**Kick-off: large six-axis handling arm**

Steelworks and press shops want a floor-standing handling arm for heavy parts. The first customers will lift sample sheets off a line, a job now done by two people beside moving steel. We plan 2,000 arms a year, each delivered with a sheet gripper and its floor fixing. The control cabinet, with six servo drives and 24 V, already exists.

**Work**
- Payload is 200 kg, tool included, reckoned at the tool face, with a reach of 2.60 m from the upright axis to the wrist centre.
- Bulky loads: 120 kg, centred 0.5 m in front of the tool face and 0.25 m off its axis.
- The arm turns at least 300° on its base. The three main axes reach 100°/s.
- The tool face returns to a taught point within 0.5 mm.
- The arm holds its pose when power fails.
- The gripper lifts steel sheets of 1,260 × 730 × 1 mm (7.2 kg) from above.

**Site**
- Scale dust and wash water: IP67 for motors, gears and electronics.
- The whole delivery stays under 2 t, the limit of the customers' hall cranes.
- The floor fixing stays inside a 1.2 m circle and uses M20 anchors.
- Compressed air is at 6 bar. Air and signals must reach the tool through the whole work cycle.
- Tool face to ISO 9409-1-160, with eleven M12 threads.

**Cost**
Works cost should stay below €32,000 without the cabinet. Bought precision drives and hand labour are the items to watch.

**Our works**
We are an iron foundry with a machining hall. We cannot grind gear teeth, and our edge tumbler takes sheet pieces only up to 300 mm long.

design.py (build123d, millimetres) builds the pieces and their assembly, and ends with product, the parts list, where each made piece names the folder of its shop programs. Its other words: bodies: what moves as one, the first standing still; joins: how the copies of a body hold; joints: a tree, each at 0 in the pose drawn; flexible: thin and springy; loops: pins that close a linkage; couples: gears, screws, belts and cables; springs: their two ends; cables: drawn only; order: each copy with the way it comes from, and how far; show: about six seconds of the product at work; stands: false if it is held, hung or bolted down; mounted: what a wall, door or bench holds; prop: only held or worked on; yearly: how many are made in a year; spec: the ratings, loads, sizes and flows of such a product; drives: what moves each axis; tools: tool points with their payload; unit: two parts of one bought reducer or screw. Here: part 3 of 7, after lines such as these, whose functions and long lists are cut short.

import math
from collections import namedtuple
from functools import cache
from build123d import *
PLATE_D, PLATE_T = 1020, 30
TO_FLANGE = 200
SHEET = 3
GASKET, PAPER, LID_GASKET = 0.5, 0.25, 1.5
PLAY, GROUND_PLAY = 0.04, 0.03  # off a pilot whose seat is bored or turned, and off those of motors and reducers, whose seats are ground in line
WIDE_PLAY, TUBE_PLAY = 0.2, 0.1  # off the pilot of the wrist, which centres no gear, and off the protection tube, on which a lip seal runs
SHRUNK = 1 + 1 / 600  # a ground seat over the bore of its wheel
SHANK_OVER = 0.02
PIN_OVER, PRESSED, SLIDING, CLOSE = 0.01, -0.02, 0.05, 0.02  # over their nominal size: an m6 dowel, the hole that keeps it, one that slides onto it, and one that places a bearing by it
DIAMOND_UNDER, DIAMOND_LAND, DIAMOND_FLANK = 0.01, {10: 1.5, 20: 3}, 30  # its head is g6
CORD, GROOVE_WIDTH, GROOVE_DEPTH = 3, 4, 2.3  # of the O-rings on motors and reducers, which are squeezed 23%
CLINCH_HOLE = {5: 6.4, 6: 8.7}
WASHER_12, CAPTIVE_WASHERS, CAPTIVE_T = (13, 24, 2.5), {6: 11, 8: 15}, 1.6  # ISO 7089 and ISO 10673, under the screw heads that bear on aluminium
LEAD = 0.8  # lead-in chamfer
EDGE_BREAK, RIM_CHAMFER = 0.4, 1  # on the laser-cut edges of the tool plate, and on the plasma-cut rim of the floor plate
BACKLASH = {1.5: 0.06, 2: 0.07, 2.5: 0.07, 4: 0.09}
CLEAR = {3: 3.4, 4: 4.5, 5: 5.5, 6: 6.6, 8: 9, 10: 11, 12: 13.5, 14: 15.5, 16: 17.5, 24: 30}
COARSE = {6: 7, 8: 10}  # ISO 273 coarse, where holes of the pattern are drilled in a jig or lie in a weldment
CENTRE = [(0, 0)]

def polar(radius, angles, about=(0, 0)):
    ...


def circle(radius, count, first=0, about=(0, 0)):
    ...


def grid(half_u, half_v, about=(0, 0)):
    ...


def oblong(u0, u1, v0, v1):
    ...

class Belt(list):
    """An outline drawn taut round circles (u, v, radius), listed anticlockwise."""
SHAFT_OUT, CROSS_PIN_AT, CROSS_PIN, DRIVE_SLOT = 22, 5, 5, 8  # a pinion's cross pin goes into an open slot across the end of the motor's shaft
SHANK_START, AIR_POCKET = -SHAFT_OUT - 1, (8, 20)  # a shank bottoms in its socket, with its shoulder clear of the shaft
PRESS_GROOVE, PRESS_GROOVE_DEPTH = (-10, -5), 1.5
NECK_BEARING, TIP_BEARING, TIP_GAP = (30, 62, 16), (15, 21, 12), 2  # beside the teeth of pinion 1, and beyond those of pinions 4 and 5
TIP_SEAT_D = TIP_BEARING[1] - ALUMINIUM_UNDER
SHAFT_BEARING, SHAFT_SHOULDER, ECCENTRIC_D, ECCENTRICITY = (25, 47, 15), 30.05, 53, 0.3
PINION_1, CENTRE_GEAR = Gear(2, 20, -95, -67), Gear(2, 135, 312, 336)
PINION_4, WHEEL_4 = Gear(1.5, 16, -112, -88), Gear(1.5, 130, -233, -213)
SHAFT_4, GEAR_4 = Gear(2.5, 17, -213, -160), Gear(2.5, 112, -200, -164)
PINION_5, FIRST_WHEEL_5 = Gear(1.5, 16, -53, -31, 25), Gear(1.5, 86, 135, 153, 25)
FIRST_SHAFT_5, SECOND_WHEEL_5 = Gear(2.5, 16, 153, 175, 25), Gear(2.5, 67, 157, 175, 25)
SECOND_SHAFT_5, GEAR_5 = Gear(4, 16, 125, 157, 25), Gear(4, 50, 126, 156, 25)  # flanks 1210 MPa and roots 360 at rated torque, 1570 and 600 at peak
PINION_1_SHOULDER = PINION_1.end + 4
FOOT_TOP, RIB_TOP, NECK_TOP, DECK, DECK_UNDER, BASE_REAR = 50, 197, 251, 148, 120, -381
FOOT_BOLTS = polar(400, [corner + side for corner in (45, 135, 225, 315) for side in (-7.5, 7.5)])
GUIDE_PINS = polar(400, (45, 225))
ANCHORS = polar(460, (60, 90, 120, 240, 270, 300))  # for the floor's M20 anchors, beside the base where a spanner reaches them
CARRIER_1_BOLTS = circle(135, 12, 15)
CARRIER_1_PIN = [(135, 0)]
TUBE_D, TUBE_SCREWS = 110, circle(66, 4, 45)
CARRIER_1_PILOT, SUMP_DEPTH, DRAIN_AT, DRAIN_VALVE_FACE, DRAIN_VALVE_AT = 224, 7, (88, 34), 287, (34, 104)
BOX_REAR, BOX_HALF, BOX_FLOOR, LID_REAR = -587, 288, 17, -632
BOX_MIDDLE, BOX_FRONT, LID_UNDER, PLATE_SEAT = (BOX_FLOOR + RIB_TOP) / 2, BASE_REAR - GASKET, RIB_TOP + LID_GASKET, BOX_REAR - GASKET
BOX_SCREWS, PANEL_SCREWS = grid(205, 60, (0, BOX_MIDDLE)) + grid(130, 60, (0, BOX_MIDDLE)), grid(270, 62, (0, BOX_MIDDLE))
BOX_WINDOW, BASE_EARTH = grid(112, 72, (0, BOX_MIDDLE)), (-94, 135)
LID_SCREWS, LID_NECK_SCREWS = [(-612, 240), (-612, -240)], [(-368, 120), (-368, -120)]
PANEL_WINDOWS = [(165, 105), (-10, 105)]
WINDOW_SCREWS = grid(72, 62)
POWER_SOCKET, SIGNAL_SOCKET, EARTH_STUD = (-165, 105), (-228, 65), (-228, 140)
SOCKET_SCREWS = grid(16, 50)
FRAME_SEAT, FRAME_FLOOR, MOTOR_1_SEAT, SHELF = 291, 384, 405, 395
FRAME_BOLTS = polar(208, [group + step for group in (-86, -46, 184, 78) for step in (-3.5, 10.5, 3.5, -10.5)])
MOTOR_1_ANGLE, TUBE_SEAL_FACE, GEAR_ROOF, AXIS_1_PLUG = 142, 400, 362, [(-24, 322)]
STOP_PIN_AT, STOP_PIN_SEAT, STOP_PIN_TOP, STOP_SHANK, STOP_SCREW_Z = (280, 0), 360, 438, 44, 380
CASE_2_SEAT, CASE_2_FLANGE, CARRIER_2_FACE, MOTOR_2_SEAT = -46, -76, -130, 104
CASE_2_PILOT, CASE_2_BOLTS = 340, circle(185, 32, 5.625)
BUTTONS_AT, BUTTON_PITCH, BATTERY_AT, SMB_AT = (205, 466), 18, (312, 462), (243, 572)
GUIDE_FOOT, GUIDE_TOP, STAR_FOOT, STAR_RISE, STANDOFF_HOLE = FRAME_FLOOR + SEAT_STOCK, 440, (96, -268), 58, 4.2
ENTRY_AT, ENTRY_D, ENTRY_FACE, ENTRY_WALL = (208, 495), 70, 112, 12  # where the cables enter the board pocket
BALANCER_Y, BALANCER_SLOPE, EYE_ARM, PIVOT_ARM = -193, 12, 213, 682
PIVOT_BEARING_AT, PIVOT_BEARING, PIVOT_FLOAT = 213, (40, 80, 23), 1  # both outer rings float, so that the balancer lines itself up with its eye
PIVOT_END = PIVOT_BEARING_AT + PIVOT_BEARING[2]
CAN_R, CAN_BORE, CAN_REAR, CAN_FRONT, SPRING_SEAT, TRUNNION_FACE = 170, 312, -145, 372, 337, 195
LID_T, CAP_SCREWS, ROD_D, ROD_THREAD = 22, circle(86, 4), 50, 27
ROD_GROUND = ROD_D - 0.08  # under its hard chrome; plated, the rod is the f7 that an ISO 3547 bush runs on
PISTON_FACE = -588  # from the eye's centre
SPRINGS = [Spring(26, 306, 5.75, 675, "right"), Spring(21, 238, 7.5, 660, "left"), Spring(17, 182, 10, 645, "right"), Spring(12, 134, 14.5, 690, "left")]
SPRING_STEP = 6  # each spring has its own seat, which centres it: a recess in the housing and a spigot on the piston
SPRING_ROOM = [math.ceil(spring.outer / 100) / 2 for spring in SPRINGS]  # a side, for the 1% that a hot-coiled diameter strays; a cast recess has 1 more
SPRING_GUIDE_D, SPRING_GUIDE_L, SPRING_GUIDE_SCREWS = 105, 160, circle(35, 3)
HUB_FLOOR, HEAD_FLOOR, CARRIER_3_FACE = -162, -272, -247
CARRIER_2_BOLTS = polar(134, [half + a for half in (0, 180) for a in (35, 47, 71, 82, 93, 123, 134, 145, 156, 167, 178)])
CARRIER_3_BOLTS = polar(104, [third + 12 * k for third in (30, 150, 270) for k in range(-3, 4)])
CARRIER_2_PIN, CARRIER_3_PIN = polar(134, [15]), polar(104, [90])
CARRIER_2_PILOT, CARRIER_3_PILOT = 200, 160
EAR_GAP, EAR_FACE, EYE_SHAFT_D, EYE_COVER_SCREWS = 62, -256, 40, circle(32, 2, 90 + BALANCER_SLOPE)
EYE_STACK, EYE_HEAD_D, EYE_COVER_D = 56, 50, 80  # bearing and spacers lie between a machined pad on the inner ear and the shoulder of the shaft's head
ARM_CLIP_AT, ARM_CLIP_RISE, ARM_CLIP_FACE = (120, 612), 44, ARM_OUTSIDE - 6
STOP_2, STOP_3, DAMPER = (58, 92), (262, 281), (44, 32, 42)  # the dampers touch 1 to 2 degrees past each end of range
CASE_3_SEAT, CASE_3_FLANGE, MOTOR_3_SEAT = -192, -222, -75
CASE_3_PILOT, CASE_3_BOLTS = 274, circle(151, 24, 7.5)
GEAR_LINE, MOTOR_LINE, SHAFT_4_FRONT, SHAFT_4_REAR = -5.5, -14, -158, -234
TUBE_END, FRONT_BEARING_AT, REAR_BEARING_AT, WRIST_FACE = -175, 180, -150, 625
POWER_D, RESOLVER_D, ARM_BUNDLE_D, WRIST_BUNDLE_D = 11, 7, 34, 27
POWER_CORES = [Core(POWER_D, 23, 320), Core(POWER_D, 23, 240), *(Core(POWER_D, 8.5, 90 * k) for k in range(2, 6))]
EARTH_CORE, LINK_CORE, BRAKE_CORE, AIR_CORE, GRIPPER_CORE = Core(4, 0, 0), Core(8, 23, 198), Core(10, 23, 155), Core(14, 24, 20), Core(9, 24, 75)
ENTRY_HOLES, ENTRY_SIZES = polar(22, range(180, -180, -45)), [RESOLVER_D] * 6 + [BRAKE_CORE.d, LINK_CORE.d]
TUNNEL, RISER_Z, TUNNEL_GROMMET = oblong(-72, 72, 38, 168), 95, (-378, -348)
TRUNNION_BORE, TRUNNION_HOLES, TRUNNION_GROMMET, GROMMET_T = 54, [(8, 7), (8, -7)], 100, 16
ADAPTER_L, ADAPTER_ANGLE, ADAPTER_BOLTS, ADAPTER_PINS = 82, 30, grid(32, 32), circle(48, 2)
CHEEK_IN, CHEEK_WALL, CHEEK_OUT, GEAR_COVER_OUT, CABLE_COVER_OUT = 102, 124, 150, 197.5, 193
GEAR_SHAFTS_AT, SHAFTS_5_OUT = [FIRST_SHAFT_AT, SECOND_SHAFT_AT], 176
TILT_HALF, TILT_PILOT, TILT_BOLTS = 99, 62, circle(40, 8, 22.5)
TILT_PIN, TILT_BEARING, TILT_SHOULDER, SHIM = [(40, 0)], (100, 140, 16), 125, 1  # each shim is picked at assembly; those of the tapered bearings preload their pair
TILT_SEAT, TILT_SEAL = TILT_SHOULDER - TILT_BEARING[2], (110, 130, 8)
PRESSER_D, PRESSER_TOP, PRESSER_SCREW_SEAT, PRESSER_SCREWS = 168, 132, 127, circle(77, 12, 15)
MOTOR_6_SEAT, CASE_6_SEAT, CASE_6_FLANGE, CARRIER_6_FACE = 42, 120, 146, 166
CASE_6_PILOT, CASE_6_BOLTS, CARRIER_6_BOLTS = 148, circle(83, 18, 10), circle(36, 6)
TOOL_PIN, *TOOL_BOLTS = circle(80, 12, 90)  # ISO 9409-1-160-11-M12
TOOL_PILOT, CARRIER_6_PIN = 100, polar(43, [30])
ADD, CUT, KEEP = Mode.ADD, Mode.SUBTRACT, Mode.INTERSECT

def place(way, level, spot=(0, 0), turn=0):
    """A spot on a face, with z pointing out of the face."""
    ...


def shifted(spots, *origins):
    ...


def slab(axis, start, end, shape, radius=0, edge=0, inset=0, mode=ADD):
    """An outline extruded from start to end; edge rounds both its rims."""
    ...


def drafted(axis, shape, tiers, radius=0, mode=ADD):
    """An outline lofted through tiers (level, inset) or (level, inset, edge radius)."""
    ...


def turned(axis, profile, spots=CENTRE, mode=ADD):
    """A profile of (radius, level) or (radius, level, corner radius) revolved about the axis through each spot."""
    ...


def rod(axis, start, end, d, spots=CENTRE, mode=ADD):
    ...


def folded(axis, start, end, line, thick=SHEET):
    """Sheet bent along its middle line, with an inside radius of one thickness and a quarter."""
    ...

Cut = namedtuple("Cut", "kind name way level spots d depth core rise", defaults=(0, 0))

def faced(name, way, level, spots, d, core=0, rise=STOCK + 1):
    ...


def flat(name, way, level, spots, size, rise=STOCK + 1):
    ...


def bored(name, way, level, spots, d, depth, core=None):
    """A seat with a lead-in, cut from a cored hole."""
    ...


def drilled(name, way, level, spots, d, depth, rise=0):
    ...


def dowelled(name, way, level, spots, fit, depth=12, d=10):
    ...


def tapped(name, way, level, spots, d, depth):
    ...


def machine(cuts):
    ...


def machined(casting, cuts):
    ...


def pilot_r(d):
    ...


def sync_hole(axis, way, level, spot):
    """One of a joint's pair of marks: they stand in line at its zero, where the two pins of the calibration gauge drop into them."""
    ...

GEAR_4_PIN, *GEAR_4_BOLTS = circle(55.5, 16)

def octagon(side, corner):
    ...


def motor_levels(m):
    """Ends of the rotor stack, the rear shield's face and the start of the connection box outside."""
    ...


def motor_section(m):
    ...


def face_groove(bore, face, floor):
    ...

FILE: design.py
@cache
def make_motor_rotor(m):
    first, last, shield, box = motor_levels(m)
    s, r = m.shaft / 2, (m.side / 2 - 9) * 0.6 - 1
    socket, floor, mouth = m.socket / 2, m.depth - SHAFT_OUT, DRIVE_SLOT - SHAFT_OUT
    with BuildPart() as part:
        turned("Z", [(0, floor), (socket, floor), (socket, mouth + 1), (socket + 0.25, mouth), (socket + 0.25, -SHAFT_OUT), (s, -SHAFT_OUT), (s, 18), (s + 3, 18), (s + 3, first), (r, first),
                     (r, last), (s + 3, last), (s + 3, shield), (s, shield), (s, shield + 21), (r + 6, shield + 21), (r + 6, shield + 25), (8, shield + 25), (8, box + 28), (0, box + 28)])
        rod("Z", floor, floor + AIR_POCKET[1], AIR_POCKET[0], mode=CUT)
        slab("Z", -SHAFT_OUT, mouth, grid(CROSS_PIN / 2 + 0.05, s + 1), mode=CUT)
        turned("Z", oblong(s - PRESS_GROOVE_DEPTH, s + 1, *PRESS_GROOVE), mode=CUT)
    return part.part


@cache
def make_motor_bearing(m):
    return ring(m.shaft + 0.04, m.shaft + 20, 12)


@cache
def make_motor_brake(m):
    """Coil, armature and back plate round the rotor's friction disc."""
    shield, r = motor_levels(m)[2] + 12, (m.side / 2 - 9) * 0.6 + 6
    with BuildPart() as part:
        turned("Z", [(m.shaft / 2 + 2, shield), (m.side / 2 - 13, shield), (m.side / 2 - 13, shield + 36), (12, shield + 36), (12, shield + 13.3), (r, shield + 13.3), (r, shield + 8.7), (m.shaft / 2 + 2, shield + 8.7)])
    return part.part


@cache
def make_resolver():
    return ring(17, 52, 20)


@cache
def make_motor_lid(m):
    screws = octagon(m.side - 14, m.side / 2 - motor_section(m)[1][1] - 3)
    with BuildPart() as part:
        drafted("Z", motor_section(m), [(m.length - 7, 0), (m.length, 0.5, 2)], 4)
        rod("Z", m.length, m.length + 3, 8.5, screws)
        for screw in screws:
            slab("Z", m.length + 0.5, m.length + 3, shifted(hexagon(4), screw), mode=CUT)
    return part.part


def ring(bore, d, width):
    with BuildPart() as part:
        turned("Z", oblong(bore / 2, d / 2, 0, width))
    return part.part


@cache
def make_ring(bore, d, width):
    return ring(bore, d, width)


@cache
def make_round(*profile):
    with BuildPart() as part:
        turned("Z", list(profile))
    return part.part


# ================================================================ cycloidal reducers: case seat on z = 0, output toward +z
Reducer = namedtuple("Reducer", "d flange pilot back nose carrier face spigot bore input_end")
REDUCER_1 = Reducer(452, 37, 380, -12, 390, 330, FRAME_SEAT - DECK, CARRIER_1_PILOT, 138, 0)
REDUCER_2 = Reducer(395, CASE_2_SEAT - CASE_2_FLANGE, CASE_2_PILOT, -54, 338, 304, CASE_2_SEAT - CARRIER_2_FACE, CARRIER_2_PILOT, 0, -98)
REDUCER_3 = Reducer(325, CASE_3_SEAT - CASE_3_FLANGE, CASE_3_PILOT, -64, 276, 244, CASE_3_SEAT - CARRIER_3_FACE, CARRIER_3_PILOT, 0, -55)
REDUCER_6 = Reducer(183, CASE_6_FLANGE - CASE_6_SEAT, CASE_6_PILOT, -20, 148, 118, CARRIER_6_FACE - CASE_6_SEAT, 48, 0, -60)
REDUCER_HOLES = {
    REDUCER_1: ([tapped("case", "-Z", 0, [(u, -v) for u, v in FRAME_BOLTS], 12, 30)], [tapped("carrier", "+Z", REDUCER_1.face, CARRIER_1_BOLTS, 16, 36), dowelled("pin", "+Z", REDUCER_1.face, CARRIER_1_PIN, SLIDING, 10)]),
    REDUCER_2: ([drilled("case", "-Z", 0, CASE_2_BOLTS, CLEAR[12], 31)], [tapped("carrier", "+Z", REDUCER_2.face, CARRIER_2_BOLTS, 16, 28), dowelled("pin", "+Z", REDUCER_2.face, CARRIER_2_PIN, SLIDING, 10)]),
    REDUCER_3: ([drilled("case", "-Z", 0, CASE_3_BOLTS, CLEAR[12], 31)], [tapped("carrier", "+Z", REDUCER_3.face, CARRIER_3_BOLTS, 12, 24), dowelled("pin", "+Z", REDUCER_3.face, CARRIER_3_PIN, SLIDING, 10)]),
    REDUCER_6: ([drilled("case", "-Z", 0, CASE_6_BOLTS, CLEAR[8], 27)], [tapped("carrier", "+Z", REDUCER_6.face, CARRIER_6_BOLTS, 14, 22), dowelled("pin", "+Z", REDUCER_6.face, CARRIER_6_PIN, PRESSED)])}
PILOT_RING_AT, DECK_RING = -6, 234


def pilot_ring(g):
    """The bore of the O-ring on a reducer's pilot."""
    return math.floor(g.pilot - 2 * GROOVE_DEPTH)


@cache
def make_reducer_case(g):
    """The pin ring with the outer races of the two main bearings, and the output's lip seal."""
    r, pilot, end = g.carrier / 2 + 0.05, pilot_r(g.pilot), g.face - 5
    with BuildPart() as part:
        turned("Z", [(r, g.back), (pilot - 1, g.back), (pilot, g.back + 1), (pilot, 0), (g.d / 2, 0), (g.d / 2, g.flange, 2), (g.nose / 2, g.flange), (g.nose / 2, end, 2), (r, end),
                     (r, end - 34), (r - 8, end - 40), (r - 8, g.back + 16), (r, g.back + 10)])
        turned("Z", oblong(g.pilot / 2 - GROOVE_DEPTH, g.pilot / 2, PILOT_RING_AT - GROOVE_WIDTH / 2, PILOT_RING_AT + GROOVE_WIDTH / 2), mode=CUT)
        machine(REDUCER_HOLES[g][0])
    return part.part


@cache
def make_reducer_carrier(g):
    """The output carrier with the spur wheels of its three crankshafts."""
    r, end = g.carrier / 2, g.face - 5
    spigot = [(pilot_r(g.spigot), g.face), (pilot_r(g.spigot), g.face + 4), (g.spigot / 2 - 1, g.face + 5)]
    middle = [(g.spigot / 2 - 8, g.face + 5), (g.spigot / 2 - 8, g.face), (g.bore / 2, g.face), (g.bore / 2, g.back)] if g.bore else [
        (0, g.face + 5), (0, g.back + 20), (13, g.back + 20), (13, g.back)]
    with BuildPart() as part:
        turned("Z", [(r, g.back), (r, g.back + 9.9), (r - 8, g.back + 15.9), (r - 8, end - 39.9), (r, end - 33.9), (r, g.face), *spigot, *middle])
        if g.bore:
            face_groove(DECK_RING, g.face, g.face - GROOVE_DEPTH)
        else:
            turned("Z", [(0, g.back), (9, g.back), (9, g.back - 2), (r * 0.55 - 13, g.back - 2), (r * 0.55 - 13, g.back - 16), (0, g.back - 16)], circle(r * 0.55, 3, 90))
        machine(REDUCER_HOLES[g][1])
    return part.part

def shank(m, start=SHANK_START):
    """The end of a pinion that is pressed into its motor's hollow shaft; its cross pin backs the fit up."""
    r, top = (m.socket + SHANK_OVER) / 2, m.depth - SHAFT_OUT
    return [(r, start), (r, top - 1), (r - 0.6, top), (0, top)]


def cross_hole():
    rod("Y", -20, 20, CROSS_PIN, [(0, CROSS_PIN_AT - SHAFT_OUT)], CUT)


def make_cross_pin(m):
    return make_pin(CROSS_PIN, m.shaft // 2 - 1, m.shaft // 2 - 1, 0.06)


@cache
def make_input_gear(m, g):
    with BuildPart() as part:
        turned("Z", [(0, g.input_end), (12.5, g.input_end), (12.5, SHANK_START), *shank(m)])
        cross_hole()
    return part.part


# ================================================================ gears, about z; the first gap between teeth lies on +x
def tip_r(gear):
    return gear.module * (gear.teeth + 2) / 2


def hobbed(gear):
    """Cuts involute teeth into the blank."""
    pitch_r, tip, pressure = gear.module * gear.teeth / 2, tip_r(gear) + 0.05, math.radians(gear.pressure)
    base, root = pitch_r * math.cos(pressure), pitch_r - 1.25 * gear.module
    foot, arcs = max(base, root), 3 if gear.teeth < 30 else 1
    low, high = (math.sqrt(r * r - base * base) for r in (foot, tip))
    radii = [math.hypot(base, low + (high - low) * k / (2 * arcs)) for k in range(2 * arcs + 1)]

    def flank(gap, side, r):
        roll = math.acos(min(base / r, 1))
        half = (math.pi * gear.module / 2 + BACKLASH[gear.module]) / (2 * pitch_r) + math.tan(roll) - roll - math.tan(pressure) + pressure
        return Vector(*polar(r, [360 * gap / gear.teeth + side * math.degrees(half)])[0], gear.start)

    def fillet_point(gap, side, r):
        """Below the base circle the gap follows the path of the hob's corner."""
        along = math.sqrt(r * r - root * root)
        half = (gear.module * (math.pi / 4 - 1.25 * math.tan(pressure)) - along) / pitch_r + math.atan(along / root)
        return Vector(*polar(r, [360 * gap / gear.teeth + side * math.degrees(half)])[0], gear.start)

    edges, floor = [], fillet_point if foot > root else flank
    for gap in range(gear.teeth):
        edges.append(Edge.make_line(floor(gap, -1, root), floor(gap, 1, root)))
        for side in (1, -1):
            edges += [Edge.make_three_point_arc(*(flank(gap, side, r) for r in radii[2 * k:2 * k + 3])) for k in range(arcs)]
            if foot > root:
                edges.append(Edge.make_three_point_arc(floor(gap, side, root), floor(gap, side, 0.7 * root + 0.3 * foot), flank(gap, side, foot)))
        edges.append(Edge.make_line(flank(gap, 1, tip), flank(gap + 1, -1, tip)))
    waste = Face(Wire.make_circle(tip + 2, Plane.XY.offset(gear.start)), [Wire(edges)])
    extrude(waste, gear.end - gear.start, dir=(0, 0, 1), mode=CUT)


def rim(gear):
    return [(tip_r(gear), gear.start), (tip_r(gear), gear.end)]


def journal_r(bearing):
    return bearing[0] / 2 + (0.005 if bearing is NECK_BEARING else 0)


def pinion_profile(m, gear):
    if gear is PINION_1:
        r, end = journal_r(NECK_BEARING), PINION_1_SHOULDER + NECK_BEARING[2] + 1
        return [(0, gear.start), *rim(gear), (17, gear.end), (17, PINION_1_SHOULDER), (r, PINION_1_SHOULDER), (r, end), (14.5, end + 1), (14.5, SHANK_START), *shank(m)]
    r, end = journal_r(TIP_BEARING), gear.start - TIP_GAP - TIP_BEARING[2]
    return [(0, end), (r - 0.6, end), (r, end + 1), (r, gear.start), *rim(gear), *shank(m, gear.end)]


@cache
def make_pinion(m, gear):
    with BuildPart() as part:
        turned("Z", pinion_profile(m, gear))
        cross_hole()
        hobbed(gear)
    return part.part


def make_tip_bearing():
    """Its drawn cup is 0.04 over its seat, and the needles run on the pinion's hardened tip."""
    bore, _, width = TIP_BEARING
    return make_ring(bore + 0.03, TIP_SEAT_D + 0.04, width)


JOURNAL = 25.02
Hub = namedtuple("Hub", "bore key sunk")  # the DIN 6885 key's length, width and height, and the depth of its seat
HUBS = {WHEEL_4: Hub(30, (14, 8, 7), 4), FIRST_WHEEL_5: Hub(30, (14, 8, 7), 4), SECOND_WHEEL_5: Hub(44, (16, 12, 8), 5)}


def keyway_top(wheel):
    return HUBS[wheel].bore / 2 + 3.3


def wheel_profile(wheel):
    r = HUBS[wheel].bore / 2
    return [(r, wheel.start + LEAD), (r + LEAD, wheel.start), *rim(wheel), (r + LEAD, wheel.end), (r, wheel.end - LEAD)]


@cache
def make_wheel(wheel):
    half = HUBS[wheel].key[1] / 2
    with BuildPart() as part:
        turned("Z", wheel_profile(wheel))
        slab("Z", wheel.start, wheel.end, oblong(0, keyway_top(wheel), -half, half), mode=CUT)
        hobbed(wheel)
    return part.part


def seat_r(wheel):
    return round(HUBS[wheel].bore / 2 * SHRUNK, 3)


def gear_shaft_profile(gear, wheel, first, last):
    """first and last are the shoulders, which touch only the inner rings of the two bearings; a wider wheel seat ends short of them."""
    j, seat, shoulder, width = JOURNAL / 2, seat_r(wheel), SHAFT_SHOULDER / 2, SHAFT_BEARING[2]
    step_down = [(seat, wheel.end), (shoulder, wheel.end)] if seat > shoulder else []
    return [(0, first - width), (j - 0.6, first - width), (j, first - width + 1), (j, first), (shoulder, first), (shoulder, gear.start), *rim(gear), (seat, gear.end),
            *step_down, (shoulder, last), (j, last), (j, last + width - 1), (j - 0.6, last + width), (0, last + width)]


def key_seat(wheel):
    hub = HUBS[wheel]
    return Cut("slot", "key seat", "+X", hub.bore / 2, [(0, (wheel.start + wheel.end) / 2)], hub.key[:2], hub.sunk)


def key_place(wheel):
    seat = key_seat(wheel)
    return place(seat.way, seat.level - seat.depth, seat.spots[0], 90)


@cache
def make_key(length, width, height):
    with BuildPart() as part:
        with BuildSketch():
            SlotOverall(length, width)
        extrude(amount=height)
    return part.part


@cache
def make_gear_shaft(gear, wheel, first, last):
    with BuildPart() as part:
        turned("Z", gear_shaft_profile(gear, wheel, first, last))
        add(key_place(wheel) * make_key(*HUBS[wheel].key), mode=CUT)
        hobbed(gear)
    return part.part


GEAR_SHAFT_4 = (SHAFT_4, WHEEL_4, SHAFT_4_REAR, SHAFT_4_FRONT)
FIRST_GEAR_SHAFT_5, SECOND_GEAR_SHAFT_5 = (FIRST_SHAFT_5, FIRST_WHEEL_5, CHEEK_WALL, SHAFTS_5_OUT), (SECOND_SHAFT_5, SECOND_WHEEL_5, CHEEK_WALL, SHAFTS_5_OUT)
GEAR_4_PROFILE = [(39, -276), (46.5, -276), (47.5, -274), (47.5, GEAR_4.start), *rim(GEAR_4), (73, GEAR_4.end),
                  (73, REAR_BEARING_AT - SHIM), (66, REAR_BEARING_AT - SHIM), (65.05, REAR_BEARING_AT - SHIM - 1), (65.05, TUBE_END), (39, TUBE_END)]
GEAR_4_CUTS = [drilled("screws", "+Z", TUBE_END, GEAR_4_BOLTS, CLEAR[8], 27), dowelled("pin", "+Z", TUBE_END, [GEAR_4_PIN], SLIDING, 10)]


def make_gear_4():
    with BuildPart() as part:
        turned("Z", GEAR_4_PROFILE)
        machine(GEAR_4_CUTS)
        hobbed(GEAR_4)
    return part.part


def trunnion_end(bore, shoulder):
    """Journal and pilot, as both trunnions of the tilt housing have them."""
    r, end = pilot_r(TILT_PILOT), TILT_HALF - 5
    return [(bore / 2, end), (r - LEAD, end), (r, end + LEAD), (r, TILT_HALF), (49, TILT_HALF), (50, TILT_HALF + 2), (50, shoulder), (54.5, shoulder)]


GEAR_5_CAP, GEAR_5_FLOOR = 110, 140  # the cap keeps the oil from the gear's bore and screws
GEAR_5_PROFILE = [*trunnion_end(TRUNNION_BORE, TILT_SHOULDER), (54.5, GEAR_5.start), *rim(GEAR_5),
                  (GEAR_5_CAP / 2 + LEAD, GEAR_5.end), (GEAR_5_CAP / 2, GEAR_5.end - LEAD), (GEAR_5_CAP / 2, GEAR_5_FLOOR), (TRUNNION_BORE / 2, GEAR_5_FLOOR)]
GEAR_5_CUTS = [drilled("screws", "-Z", TILT_HALF, TILT_BOLTS, CLEAR[10], 43), dowelled("pin", "-Z", TILT_HALF, TILT_PIN, SLIDING, 10)]
GEAR_5_RELIEF = faced("room for the presser flange", "-Z", PRESSER_TOP + 1.5, CENTRE, PRESSER_D + 4, 124, PRESSER_TOP + 1.5 - GEAR_5.start)


def make_gear_5():
    with BuildPart() as part:
        turned("Z", GEAR_5_PROFILE)
        machine([*GEAR_5_CUTS, GEAR_5_RELIEF])
        hobbed(GEAR_5)
    return part.part


def make_centre_gear():
    with BuildPart() as part:
        turned("Z", [(58, 235), (68.95, 235), (68.95, 303.1), (75, 303.1), (75, CENTRE_GEAR.start), *rim(CENTRE_GEAR), (75, CENTRE_GEAR.end), (75, GEAR_ROOF), (70.02, GEAR_ROOF), (70.02, GEAR_ROOF + 18), (58, GEAR_ROOF + 18)])
        hobbed(CENTRE_GEAR)
    return part.part


def meshing(turn, gear, other, toward):
    """The turn of the other gear, which lies in the direction toward, when this one is turned by turn."""
    return toward + 180 + ((toward - turn) * gear.teeth + 180) / other.teeth


# ================================================================ standard parts
SOCKET_HEADS = {3: (5.5, 2.5), 4: (7, 3), 5: (8.5, 4), 6: (10, 5), 8: (13, 6), 10: (16, 8), 12: (18, 10), 14: (21, 12), 16: (24, 14)}  # ISO 4762
BUTTON_HEADS = {3: (5.7, 1.65, 2), 5: (9.5, 2.75, 3), 6: (10.5, 3.3, 4), 8: (14, 4.4, 5)}  # ISO 7380


def hexagon(across):
    return circle(across / math.sqrt(3), 6)


@cache
def make_cap_screw(d, length):
    head, key = SOCKET_HEADS[d]
    with BuildPart() as part:
        turned("Z", [(0, -length), (d / 2, -length), (d / 2, 0), (head / 2, 0), (head / 2, 0.9 * d), (head / 2 - 0.1 * d, d), (0, d)])
        slab("Z", 0.45 * d, d, hexagon(key), mode=CUT)
    return part.part


@cache
def make_washer_screw(d, length):
    """ISO 10644: a socket screw with a captive washer, whose under side is z = 0."""
    with BuildPart() as part:
        add(Pos(0, 0, CAPTIVE_T) * make_cap_screw(d, length))
        rod("Z", 0, CAPTIVE_T, CAPTIVE_WASHERS[d])
    return part.part


@cache
def make_button_screw(d, length):
    head, high, key = BUTTON_HEADS[d]
    with BuildPart() as part:
        turned("Z", [(0, -length), (d / 2, -length), (d / 2, 0), (head / 2, 0), (head / 2, 0.3 * high), (head * 0.3, high), (0, high)])
        slab("Z", 0.35 * high, high, hexagon(key), mode=CUT)
    return part.part


@cache
def make_hex_bolt(d, length):
    with BuildPart() as part:
        slab("Z", 0, 0.625 * d, hexagon(1.5 * d))
        turned("Z", [(0, 0), (d, 0), (d, 0.48 * d), (0.72 * d, 0.625 * d), (0, 0.625 * d)], mode=KEEP)
        rod("Z", -length, 0, d)
    return part.part


@cache
def make_nut(d, across, high):
    with BuildPart() as part:
        slab("Z", 0, high, hexagon(across))
        rod("Z", 0, high, d, mode=CUT)
    return part.part


@cache
def make_lock_nut(d, across, high, overall):
    with BuildPart() as part:
        add(make_nut(d, across, high))
        turned("Z", [(d / 2, high), (0.47 * across, high), (0.4 * across, overall), (d / 2, overall)])
    return part.part


def make_clinch_nut():
    return make_round((3, -0.9), (CLINCH_HOLE[6] / 2, -0.9), (CLINCH_HOLE[6] / 2, 0), (5.5, 0), (5.5, 4), (3, 4))


def make_blind_nut():
    return make_round((2.5, -1.4), (CLINCH_HOLE[5] / 2 + 0.02, -1.4), (CLINCH_HOLE[5] / 2 + 0.02, 0), (4.4, 0), (4.4, 9.8), (0, 9.8), (0, 8.5), (2.5, 8.5))


def make_standoff(length):
    return make_round((0, 0), (STANDOFF_HOLE / 2 + 0.02, 0), (STANDOFF_HOLE / 2 + 0.02, length), (1.5, length), (1.5, length - 6), (0, length - 6))


@cache
def make_pin(d, below, above, over=PIN_OVER):
    r = (d + over) / 2
    return make_round((0, -below), (r - 0.5, -below), (r, 1 - below), (r, above - 1), (r - 0.5, above), (0, above))


@cache
def make_diamond_pin(d=10, below=12, above=8):
    """Its round shank is pressed in. Its head is relieved along x and locates along y."""
    shank, head, flank = (d + PIN_OVER) / 2, (d - DIAMOND_UNDER) / 2, math.tan(math.radians(DIAMOND_FLANK))
    tip = math.sqrt(head ** 2 - (DIAMOND_LAND[d] / 2) ** 2) + DIAMOND_LAND[d] / 2 / flank
    with BuildPart() as part:
        turned("Z", [(0, 0), (head, 0), (head, above - 1), (head - 0.5, above), (0, above)])
        slab("Z", 0, above, [(tip * flank, 0), (0, tip), (-tip * flank, 0), (0, -tip)], mode=KEEP)
        turned("Z", [(0, -below), (shank - 0.5, -below), (shank, 1 - below), (shank, -1.5), (shank - 0.5, -1.5), (shank - 0.5, 0), (0, 0)])  # with its grinding relief
    return part.part


@cache
def make_oil_plug():
    """On its 1.5 mm sealing ring."""
    with BuildPart() as part:
        turned("Z", [(0, -12.5), (10, -12.5), (10, 0), (12, 0), (12, 1.5), (12.5, 1.5), (12.5, 5.5, 1), (0, 5.5)])
        slab("Z", -2, 5.5, hexagon(10), mode=CUT)
    return part.part


@cache
def make_inner_ring(bore, d, width):
    r, step = bore / 2, (d - bore) / 20
    return make_round((r, 0), (r + 3 * step, 0), (r + 3 * step, 0.2 * width), (r + 7 * step, 0.2 * width), (r + 8 * step, 0.35 * width), (r + 8 * step, 0.65 * width),
                      (r + 7 * step, 0.8 * width), (r + 3 * step, 0.8 * width), (r + 3 * step, width), (r, width))


@cache
def make_outer_ring(bore, d, width):
    r, step = bore / 2 + 0.03, (d - bore) / 20
    return make_round((d / 2, 0), (r + 7 * step, 0), (r + 7 * step, 0.2 * width), (r + 8 * step, 0.35 * width), (r + 8 * step, 0.65 * width), (r + 7 * step, 0.8 * width), (r + 7 * step, width), (d / 2, width))


@cache
def make_lip_seal(bore, d, width):
    """As sold: 0.3 over its seat, and with the lip 0.8 under its shaft."""
    r, outer = bore / 2, d / 2 + 0.15
    return make_round((outer, 0), (outer, width), (r + 1, width), (r + 1, width - 2), (r - 0.4, 1.5), (r + 1, 0), (r + 2.5, 0), (r + 3, width - 2), (outer - 2, width - 2), (outer - 2, 0))


@cache
def make_sealing_cap(d, width):
    r = d / 2 + 0.15
    return make_round((0, 0), (r, 0), (r, -width), (r - 3, -width), (r - 3, -2), (0, -2))


@cache
def make_o_ring(bore, cord):
    with BuildPart() as part:
        Torus((bore + cord) / 2, cord / 2)
    return part.part


def make_wiper():
    """Its steel case is 0.1 over its seat, and its lip 0.6 under the rod."""
    return make_round((30.05, 0), (30.05, 5), (27.5, 5), (25.4, 8), (24.7, 8), (25.8, 4), (25.8, 0))


def make_circlip():
    """DIN 472 80 x 2.5"""
    with BuildPart() as part:
        turned("Z", oblong(35.5, 41.7, 0, 2.5))
        slab("Z", 0, 3, oblong(20, 50, -6, 6), mode=CUT)
    return part.part


# ================================================================ turned pieces, about z
def turned_piece(profile, cuts=(), groove=None):
    with BuildPart() as part:
        turned("Z", profile)
        if groove:
            turned("Z", oblong(groove[0], groove[0] + 10, *groove[1:]), mode=CUT)
        if cuts:
            machine(cuts)
    return part.part


TUBE_R, TUBE_BORE, TUBE_TOP = (TUBE_D - TUBE_PLAY) / 2, 98, 410
RING_LEAD = (1, 3)  # width and length of the 18 degree lead-in for the gripping O-ring, to ISO 3601-2
PROTECTION_TUBE = [(53, 112), (75, 112), (75, DECK_UNDER), (TUBE_R, DECK_UNDER), (TUBE_R, TUBE_TOP - 3), (TUBE_R - 1, TUBE_TOP),
                   (TUBE_BORE / 2 + RING_LEAD[0], TUBE_TOP), (TUBE_BORE / 2, TUBE_TOP - RING_LEAD[1]), (TUBE_BORE / 2, 116)]
TUBE_GROOVE = (TUBE_D / 2 - 2.8, 130, 134.8)  # for an O-ring of 3.53 cord
PROTECTION_TUBE_CUTS = [drilled("screws", "-Z", 112, TUBE_SCREWS, COARSE[6], 9)]


def make_protection_tube():
    return turned_piece(PROTECTION_TUBE, PROTECTION_TUBE_CUTS, TUBE_GROOVE)


PROTECTION_RING = [(45, -12), (48, -12), (48.9, -10), (48.9, 0), (60, 0), (60, 5), (57, 8), (49, 8), (45, 4)]
RING_GROOVE = (47.5, -7, -3.8)  # for the O-ring that grips in the tube


def make_protection_ring():
    return turned_piece(PROTECTION_RING, groove=RING_GROOVE)


STOP_PIN = [(0, 215), (19, 215), (21, 217), (21, 275), (25, 290), (25, STOP_PIN_SEAT), (pilot_r(STOP_SHANK), STOP_PIN_SEAT), (pilot_r(STOP_SHANK), STOP_PIN_TOP - 1),
            (STOP_SHANK / 2 - 1, STOP_PIN_TOP), (0, STOP_PIN_TOP)]
STOP_PIN_CUTS = [tapped("retaining screw", "+X", STOP_SHANK / 2, [(0, STOP_SCREW_Z)], 8, 16)]


def make_stop_pin():
    return turned_piece(STOP_PIN, STOP_PIN_CUTS)


# Its screw draws it onto the floor of its seat.
PIVOT_PIN = [(8.75, TRUNNION_FACE - 14), (24, TRUNNION_FACE - 14), (pilot_r(50), TRUNNION_FACE - 13), (pilot_r(50), TRUNNION_FACE + 1), (27.5, TRUNNION_FACE + 4), (27.5, PIVOT_BEARING_AT), (20.01, PIVOT_BEARING_AT),
             (20.01, PIVOT_END - 1), (19, PIVOT_END), (8.75, PIVOT_END)]


def make_pivot_pin():
    return turned_piece(PIVOT_PIN)


BUSH_AT, WIPER_AT = 328, 378
ROD_GUIDE = [(26, 326), (39, 326), (40 - PLAY / 2, 327), (40 - PLAY / 2, CAN_FRONT), (102, CAN_FRONT), (102, 383), (99, 386), (30.6, 386), (30, 385), (30, WIPER_AT), (27.5, WIPER_AT), (27.5, BUSH_AT), (26, BUSH_AT)]
ROD_GUIDE_CUTS = [drilled("screws", "+Z", 386, CAP_SCREWS, CLEAR[8], 15)]


def make_rod_guide():
    return turned_piece(ROD_GUIDE, ROD_GUIDE_CUTS)


PISTON_T, PISTON_HUB, EYE_NECK = 16, PISTON_FACE + len(SPRINGS) * SPRING_STEP, -79
SPIGOTS = [(spring.outer / 2 - spring.wire - SPRING_ROOM[k] - 0.25 - rise, PISTON_FACE + (k + rise) * SPRING_STEP) for k, spring in enumerate(SPRINGS) for rise in (0, 1)]
PISTON = [(14, PISTON_FACE - PISTON_T), (60, PISTON_FACE - PISTON_T), (146, PISTON_FACE - 10), (146, PISTON_FACE), *SPIGOTS, (14, PISTON_HUB)]
PISTON_CUTS = [drilled("guide screws", "+Z", PISTON_HUB, SPRING_GUIDE_SCREWS, CLEAR[6], PISTON_HUB - PISTON_FACE + PISTON_T + 1)]
SPRING_GUIDE = [(ROD_D / 2 + 0.25, PISTON_HUB), (SPRING_GUIDE_D / 2, PISTON_HUB), (SPRING_GUIDE_D / 2, PISTON_HUB + SPRING_GUIDE_L - 25),
                (SPRING_GUIDE_D / 2 - 7, PISTON_HUB + SPRING_GUIDE_L), (ROD_D / 2 + 0.25, PISTON_HUB + SPRING_GUIDE_L)]
SPRING_GUIDE_CUTS = [tapped("screws", "-Z", PISTON_HUB, SPRING_GUIDE_SCREWS, 6, 23)]


def make_piston():
    return turned_piece(PISTON, PISTON_CUTS)


def make_spring_guide():
    return turned_piece(SPRING_GUIDE, SPRING_GUIDE_CUTS)


ROD_END, ROD_TIP = PISTON_FACE - PISTON_T - 27, EYE_NECK + 36
ROD_THREADS = [(ROD_END, ROD_END + 30), (ROD_TIP, EYE_NECK + 4)]
PISTON_ROD = [(0, ROD_END), (12, ROD_END), (ROD_THREAD / 2, ROD_END + 1.5), (ROD_THREAD / 2, PISTON_HUB), (ROD_D / 2 - 1, PISTON_HUB), (ROD_GROUND / 2, PISTON_HUB + 2),
              (ROD_GROUND / 2, EYE_NECK - 2), (ROD_D / 2 - 1, EYE_NECK), (ROD_THREAD / 2, EYE_NECK), (ROD_THREAD / 2, ROD_TIP - 1.5), (12, ROD_TIP), (0, ROD_TIP)]


def make_piston_rod():
    return turned_piece(PISTON_ROD)


EYE_HALF = 25


@cache
def rod_eye_casting():
    with BuildPart() as part:
        drafted("Y", Belt([(0, 0, 52), (-64, 0, 36)]), [(-EYE_HALF - 2, 1), (0, 0), (EYE_HALF + 2, 1)])
        slab("Z", -60, 60, [(-120, -40), (EYE_NECK - 1.5, -40), (EYE_NECK - 2.7, 0), (EYE_NECK - 1.5, 40), (-120, 40)], mode=CUT)
        rod("Y", -40, 40, 74, mode=CUT)
    return part.part


ROD_EYE_CUTS = [flat("first side", "+Y", EYE_HALF, [(-15, 0)], (144, 112)), bored("bearing seat", "+Y", EYE_HALF, CENTRE, 80, 52.5), flat("second side", "-Y", -EYE_HALF, [(-15, 0)], (144, 112)),
                flat("neck", "-X", EYE_NECK, CENTRE, (66, 84)), faced("thread relief", "-X", EYE_NECK + 4, CENTRE, 28), tapped("rod thread", "-X", EYE_NECK + 4, CENTRE, ROD_THREAD, 40)]


def make_rod_eye():
    return machined(rod_eye_casting(), ROD_EYE_CUTS)


EYE_SHAFT_TOP = BALANCER_Y - EAR_FACE
EYE_SHAFT = [(0, -55), (16.5, -55), (17.515, -53.5), (17.515, 0.5 - EYE_STACK / 2), (19.2, 0.5 - EYE_STACK / 2), (20.015, 2 - EYE_STACK / 2), (20.015, EYE_STACK / 2),
             (EYE_HEAD_D / 2 - 0.8, EYE_STACK / 2), (EYE_HEAD_D / 2 + 0.015, EYE_STACK / 2 + 1.5), (EYE_HEAD_D / 2 + 0.015, EYE_SHAFT_TOP), (0, EYE_SHAFT_TOP)]
EYE_SHAFT_CUTS = [tapped("cover screw", "+Z", EYE_SHAFT_TOP, CENTRE, 10, 20)]


def make_eye_shaft():
    return turned_piece(EYE_SHAFT, EYE_SHAFT_CUTS)


# While the shaft is pressed in, the inner spacer backs the bearing's inner ring against the pad of the inner ear, where the anvil stands. The seal only runs on its outside.
EYE_SPACER = [(20.05, 11.5), (25, 11.5), (25, EYE_STACK / 2 - 1), (24.2, EYE_STACK / 2), (20.05, EYE_STACK / 2)]
SEAL_HOLDER = [(34, 11.5), (39.3, 11.5), (40.04, 12.5), (40.04, EYE_HALF), (34.6, EYE_HALF), (34, EYE_HALF - 1)]


def make_eye_spacer():
    return turned_piece(EYE_SPACER)


def make_seal_holder():
    return turned_piece(SEAL_HOLDER)


# 0.04 over its seat in iron and 0.07 in aluminium, which closes its bore onto the bearing's cup. The mark shows its thick side.
ECCENTRIC_SLEEVE = [(22, -SHAFT_BEARING[2]), (ECCENTRIC_D / 2 - 0.5, -SHAFT_BEARING[2]), (ECCENTRIC_D / 2 + 0.02, 1 - SHAFT_BEARING[2]), (ECCENTRIC_D / 2 + 0.02, 0), (22, 0)]
ECCENTRIC_SLEEVE_CUTS = [bored("cup seat", "+Z", 0, [(0, -ECCENTRICITY)], SHAFT_BEARING[1] + 0.02, SHAFT_BEARING[2] + 0.5, 43), drilled("mark", "+Z", 0, [(0, 25.2)], 1.5, 1)]


@cache
def make_eccentric_sleeve():
    return turned_piece(ECCENTRIC_SLEEVE, ECCENTRIC_SLEEVE_CUTS)


# The lip seal runs on it, and an O-ring in its recess seals it on the journal.
SPACER_RECESS = 2.8
TILT_SPACER = [(50.03, TILT_HALF), (TILT_SEAL[0] / 2 - LEAD, TILT_HALF), (TILT_SEAL[0] / 2, TILT_HALF + 1.5), (TILT_SEAL[0] / 2, TILT_SEAT), (51.55, TILT_SEAT),
               (51.55, TILT_SEAT - SPACER_RECESS), (50.03, TILT_SEAT - SPACER_RECESS)]
# It bears on the outer ring, which stands 1 above its seat. Its rim stays clear of the cheek with the narrowest ring, so that the screws' whole force clamps the ring.
PRESSER_GAP = 0.25
PRESSER_FLANGE = [(64.5, TILT_SHOULDER), (70.2, TILT_SHOULDER), (70.2, CHEEK_WALL + PRESSER_GAP), (PRESSER_D / 2, CHEEK_WALL + PRESSER_GAP), (PRESSER_D / 2, PRESSER_TOP), (64.5, PRESSER_TOP)]
PRESSER_FLANGE_CUTS = [drilled("screws", "+Z", PRESSER_TOP, PRESSER_SCREWS, CLEAR[5], 8.5),
                       faced("screw heads", "+Z", PRESSER_SCREW_SEAT, PRESSER_SCREWS, 10, rise=PRESSER_TOP - PRESSER_SCREW_SEAT)]


@cache
def make_tilt_spacer():
    return turned_piece(TILT_SPACER)


@cache
def make_presser_flange():
    return turned_piece(PRESSER_FLANGE, PRESSER_FLANGE_CUTS)


TRUNNION_TOP = 132
CABLE_TRUNNION = [*trunnion_end(TRUNNION_BORE, TILT_SHOULDER + SHIM), (54.5, TRUNNION_TOP), (31, TRUNNION_TOP), (27, TRUNNION_TOP - 4)]
CABLE_TRUNNION_CUTS = [drilled("screws", "+Z", TRUNNION_TOP, TILT_BOLTS, CLEAR[10], 34)]


def make_cable_trunnion():
    return turned_piece(CABLE_TRUNNION, CABLE_TRUNNION_CUTS)


FLANGE_FLOOR = TO_FLANGE - 22  # the standard's 8 mm of centring bore stay free above the screw heads
TOOL_FLANGE = [(24, CARRIER_6_FACE + LEAD), (24 + LEAD, CARRIER_6_FACE), (66, CARRIER_6_FACE), (70, TO_FLANGE - 20), (99, TO_FLANGE - 20), (100, TO_FLANGE - 19), (100, TO_FLANGE - 1), (99, TO_FLANGE),
               (TOOL_PILOT / 2 + LEAD, TO_FLANGE), (TOOL_PILOT / 2, TO_FLANGE - LEAD), (TOOL_PILOT / 2, FLANGE_FLOOR), (24, FLANGE_FLOOR)]
TOOL_FLANGE_CUTS = [drilled("carrier screws", "+Z", FLANGE_FLOOR, CARRIER_6_BOLTS, CLEAR[14], 13), tapped("tool screws", "+Z", TO_FLANGE, TOOL_BOLTS, 12, 24),
                    dowelled("tool pin", "+Z", TO_FLANGE, [TOOL_PIN], 0, 21, 12), dowelled("carrier pin", "-Z", CARRIER_6_FACE, CARRIER_6_PIN, SLIDING, 12.5),
                    sync_hole(6, "+X", 100, (0, TO_FLANGE - 10))]


def make_tool_flange():
    return turned_piece(TOOL_FLANGE, TOOL_FLANGE_CUTS)


ADAPTER_SPIGOT = TOOL_PILOT - 0.1  # e7 in the flange's H7 recess
ADAPTER = [(0, -7), (TOOL_PILOT / 2 - 1, -7), (ADAPTER_SPIGOT / 2, -6), (ADAPTER_SPIGOT / 2, 0), (100, 0), (100, 15), (99, 16), (66, 16), (66, 122), (0, 122)]
ADAPTER_CUTS = [drilled("flange screws", "-Z", 0, TOOL_BOLTS, CLEAR[12], 17), dowelled("flange pin", "-Z", 0, [TOOL_PIN], 2 * PRESSED, 17, 12)]
SLANT_CUTS = [tapped("tool plate screws", "+Z", 0, ADAPTER_BOLTS, 12, 26), dowelled("tool plate pins", "+Z", 0, [(y, x) for x, y in ADAPTER_PINS], PRESSED)]
ADAPTER_FACE = Pos(0, 0, ADAPTER_L) * Rot(0, ADAPTER_ANGLE, 0)


def make_tool_adapter():
    with BuildPart() as part:
        turned("Z", ADAPTER)
        machine(ADAPTER_CUTS)
        split(bisect_by=Plane(ADAPTER_FACE), keep=Keep.BOTTOM)
        with Locations(ADAPTER_FACE):
            machine(SLANT_CUTS)
    return part.part


# ================================================================ moulded pieces
def make_damper():
    with BuildPart() as part:
        drafted("Z", grid(DAMPER[0] / 2, DAMPER[1] / 2), [(0, 0), (DAMPER[2], 1.5, 3)], 5)
        turned("Z", [(0, 0), (5.5, 0), (5.7, 8.8), (7.7, 8.8), (8.5, DAMPER[2]), (0, DAMPER[2])], mode=CUT)
    return part.part


def make_bumper():
    with BuildPart() as part:
        drafted("Z", grid(24, 34), [(0, 0), (12, 1, 2)], 6)
        turned("Z", [(0, 0), (5.5, 0), (5.6, 2.8), (7.7, 2.8), (8, 12), (0, 12)], mode=CUT)
    return part.part


def make_sleeve(length):
    """Takes a screw's force past the rubber, which its flange squeezes by 0.3."""
    return make_round((4.2, 0), (5.4, 0), (5.4, length - 1.5), (7.5, length - 1.5), (7.5, length), (4.2, length))


def make_tunnel_grommet():
    """Seals and grips each cable where the harness leaves the connector box."""
    with BuildPart() as part:
        slab("X", *TUNNEL_GROMMET, TUNNEL, 16, inset=-2)
        for core in (EARTH_CORE, *POWER_CORES, LINK_CORE, BRAKE_CORE, AIR_CORE, GRIPPER_CORE):
            rod("X", *TUNNEL_GROMMET, core.d, polar(core.radius, [90 + core.angle], (0, RISER_Z)), CUT)
    return part.part


def make_entry_grommet():
    """Seals the eight cables into the board pocket, and grips them."""
    inner, outer, r = ENTRY_FACE + 4, ENTRY_FACE - ENTRY_WALL - 3, ENTRY_D / 2
    with BuildPart() as part:
        turned("Y", [(0, outer), (r - 1, outer), (r + 1.2, outer + 3), (r + 1.2, ENTRY_FACE), (r + 6, ENTRY_FACE), (r + 6, inner), (0, inner)])
        for spot, d in zip(ENTRY_HOLES, ENTRY_SIZES):
            rod("Y", outer, inner, d, [spot], CUT)
    return part.part


def make_wrist_grommet(bore, holes):
    """Seals a bore of the wrist round its power and resolver cables."""
    r = bore / 2
    with BuildPart() as part:
        turned("Z", [(0, 0), (r - 1, 0), (r + 1, 3), (r + 1, GROMMET_T - 3), (r - 1, GROMMET_T), (0, GROMMET_T)])
        for which, d in enumerate((POWER_D, RESOLVER_D)):
            rod("Z", 0, GROMMET_T, d, holes[which::2], CUT)
    return part.part


def make_star_grommet():
    return make_round((ARM_BUNDLE_D / 2, 1.5), (20, 5), (28, 5), (28, 1.5), (24, 1.5), (24, -1.5), (28, -1.5), (25, -5), (20, -5), (ARM_BUNDLE_D / 2, -1.5))


@cache
def make_clamp_liner(bore):
    """It stands 1.5 higher than the room in its clamp, and has a rim on each side of it."""
    with BuildPart() as part:
        slab("Y", -15, 15, oblong(-21.5, 21.5, 0, 43), 4)
        for side in (1, -1):
            slab("Y", side * 12, side * 15, oblong(-24.5, 24.5, 0, 45), 6)
        turned("Y", [(0, -15), (bore / 2 + 2, -15), (bore / 2, -8), (bore / 2, 8), (bore / 2 + 2, 15), (0, 15)], [(0, 21)], CUT)
    return part.part


def make_harness_clip():
    """A lined ring on a tapped post; the harness runs along y."""
    with BuildPart() as part:
        rod("Z", 0, ARM_CLIP_RISE - 18, 15)
        rod("Y", -10, 10, ARM_BUNDLE_D + 10, [(0, ARM_CLIP_RISE)])
        rod("Y", -10, 10, ARM_BUNDLE_D, [(0, ARM_CLIP_RISE)], CUT)
        rod("Z", 0, 16, 8, mode=CUT)
    return part.part


RING_T = 3.6

def make_cable_ring():
    """Guards the harness where it enters the arm tube."""
    with BuildPart() as part:
        turned("Z", [(37, 0), (91, 0), (90.9, RING_T, 1.5), (37.5, RING_T, 3)])
        for spot in circle(103, 3):
            drafted("Z", Belt([(*spot, 10), (spot[0] * 0.72, spot[1] * 0.72, 26)]), [(0, 0), (SHEET, 0.2)])
        rod("Z", 0, 6, CLEAR[6], circle(103, 3), CUT)
    return part.part


# ================================================================ plate and sheet
def plate(shape, thick, radius=0, holes=()):
    """A flat piece on z = 0; holes are (diameter, spots)."""
    with BuildPart() as part:
        slab("Z", 0, thick, shape, radius)
        for d, spots in holes:
            rod("Z", 0, thick, d, spots, CUT)
    return part.part


FLOOR_PLATE_CUTS = [tapped("robot screws", "+Z", 0, FOOT_BOLTS, 24, PLATE_T + 6), dowelled("guide pins", "+Z", 0, GUIDE_PINS, 2 * PRESSED, PLATE_T + 1, 20), drilled("anchor holes", "+Z", 0, ANCHORS, 22, PLATE_T)]


def make_floor_plate():
    with BuildPart() as part:
        rod("Z", -PLATE_T, 0, PLATE_D)
        chamfer(part.edges().sort_by(Axis.Z)[-1], RIM_CHAMFER)
        machine(FLOOR_PLATE_CUTS)
    return part.part


BOX_CORNER, BOX_NECK = -430, 239  # where the walls turn in, and where they meet the base
LID_OUTLINE = [(LID_REAR + 4, -BOX_HALF), (BOX_CORNER + 2, -BOX_HALF), (-358, -220), (-358, 220), (BOX_CORNER + 2, BOX_HALF), (LID_REAR + 4, BOX_HALF)]


def make_box_side():
    """The left wall and half of the front; turned over, it is the right one. Walls, floor and panel are seam-welded into one tub."""
    half, high = SHEET / 2, BOX_MIDDLE - BOX_FLOOR
    with BuildPart() as part:
        folded("Z", -high, high, [(BOX_REAR + SHEET + half, 255), (BOX_REAR + SHEET + half, BOX_HALF - half), (BOX_CORNER, BOX_HALF - half), (BOX_FRONT - half, BOX_NECK), (BOX_FRONT - half, 0)])
        slab("X", BASE_REAR - 5, BASE_REAR + 1, shifted(BOX_WINDOW, (0, -BOX_MIDDLE)), 10, mode=CUT)
        rod("X", BASE_REAR - 5, BASE_REAR + 1, COARSE[6], shifted(BOX_SCREWS, (0, -BOX_MIDDLE)), CUT)
        rod("X", BOX_REAR, BOX_REAR + 8, CLINCH_HOLE[6], shifted(PANEL_SCREWS, (0, -BOX_MIDDLE)), CUT)
    return part.part


def make_box_panel():
    """The rear wall, with a lip for the lid."""
    half = SHEET / 2
    with BuildPart() as part:
        folded("Y", -BOX_HALF, BOX_HALF, [(LID_REAR + 4, RIB_TOP - half), (BOX_REAR + half, RIB_TOP - half), (BOX_REAR + half, BOX_FLOOR - SHEET)])
        for window, size in ((PANEL_WINDOWS[0], (62, 52)), (PANEL_WINDOWS[1], (62, 52)), (POWER_SOCKET, (18, 43))):
            slab("X", BOX_REAR - 1, BOX_REAR + 4, grid(*size, window), 4, mode=CUT)
        for d, spots in ((CLEAR[6], PANEL_SCREWS), (CLINCH_HOLE[5], shifted(WINDOW_SCREWS, *PANEL_WINDOWS) + shifted(SOCKET_SCREWS, POWER_SOCKET)), (25.5, [SIGNAL_SOCKET]), (CLINCH_HOLE[6], [EARTH_STUD])):
            rod("X", BOX_REAR - 1, BOX_REAR + 4, d, spots, CUT)
        rod("Z", RIB_TOP - 5, RIB_TOP + 1, CLINCH_HOLE[6], LID_SCREWS, CUT)
    return part.part


def make_box_floor():
    side = [(BOX_REAR + SHEET, BOX_HALF), (BOX_CORNER + 1, BOX_HALF), (BOX_FRONT, BOX_NECK + 1)]
    return plate(side + [(x, -y) for x, y in side[::-1]], SHEET)


def make_box_lid():
    top, edge = LID_UNDER + SHEET / 2, BOX_HALF + 3
    side = [(-650, 310), (BOX_CORNER + 10, 310), (BOX_CORNER + 10, BOX_HALF - 5), (-356, 220)]
    with BuildPart() as part:
        folded("X", LID_REAR, -356, [(-edge - 9, top - 17), (-edge, top), (edge, top), (edge + 9, top - 17)])
        slab("Z", 170, 210, side + [(x, -y) for x, y in side[::-1]], mode=KEEP)
        rod("Z", LID_UNDER - 1, LID_UNDER + 5, COARSE[6], LID_SCREWS + LID_NECK_SCREWS, CUT)
    return part.part


def make_box_lid_gasket():
    return gasket(LID_OUTLINE, 0, 46, [(CLEAR[6], LID_SCREWS + LID_NECK_SCREWS)], LID_GASKET)


def make_box_gasket():
    with BuildPart() as part:
        add(plate(grid(219, RIB_TOP - BOX_MIDDLE, (0, BOX_MIDDLE)), GASKET, 0, [(CLEAR[6], BOX_SCREWS)]))
        slab("Z", 0, GASKET, BOX_WINDOW, 10, mode=CUT)
    return part.part


def make_window_gasket():
    return gasket(grid(82, 72), 14, 19, [(CLEAR[5], WINDOW_SCREWS)])


def make_blanking_plate():
    return plate(grid(82, 72), SHEET, 14, [(CLEAR[5], WINDOW_SCREWS)])


SERVICE_PORTS = [(28, -15), (-28, -15)]


def make_service_plate():
    """Carries the air inlet and the socket for the gripper's signals."""
    return plate(grid(82, 72), SHEET, 14, [(CLEAR[5], WINDOW_SCREWS), (25.5, SERVICE_PORTS)])


GUARD, BATTERY_LID = grid(17, 85), grid(35, 42)
BUTTONS = [(0, BUTTON_PITCH * (2.5 - k)) for k in range(6)]
BATTERY_SCREWS, BATTERY_LID_SCREWS, GUARD_SCREWS = circle(22, 2, 90), circle(27, 2), circle(72, 2, 90)
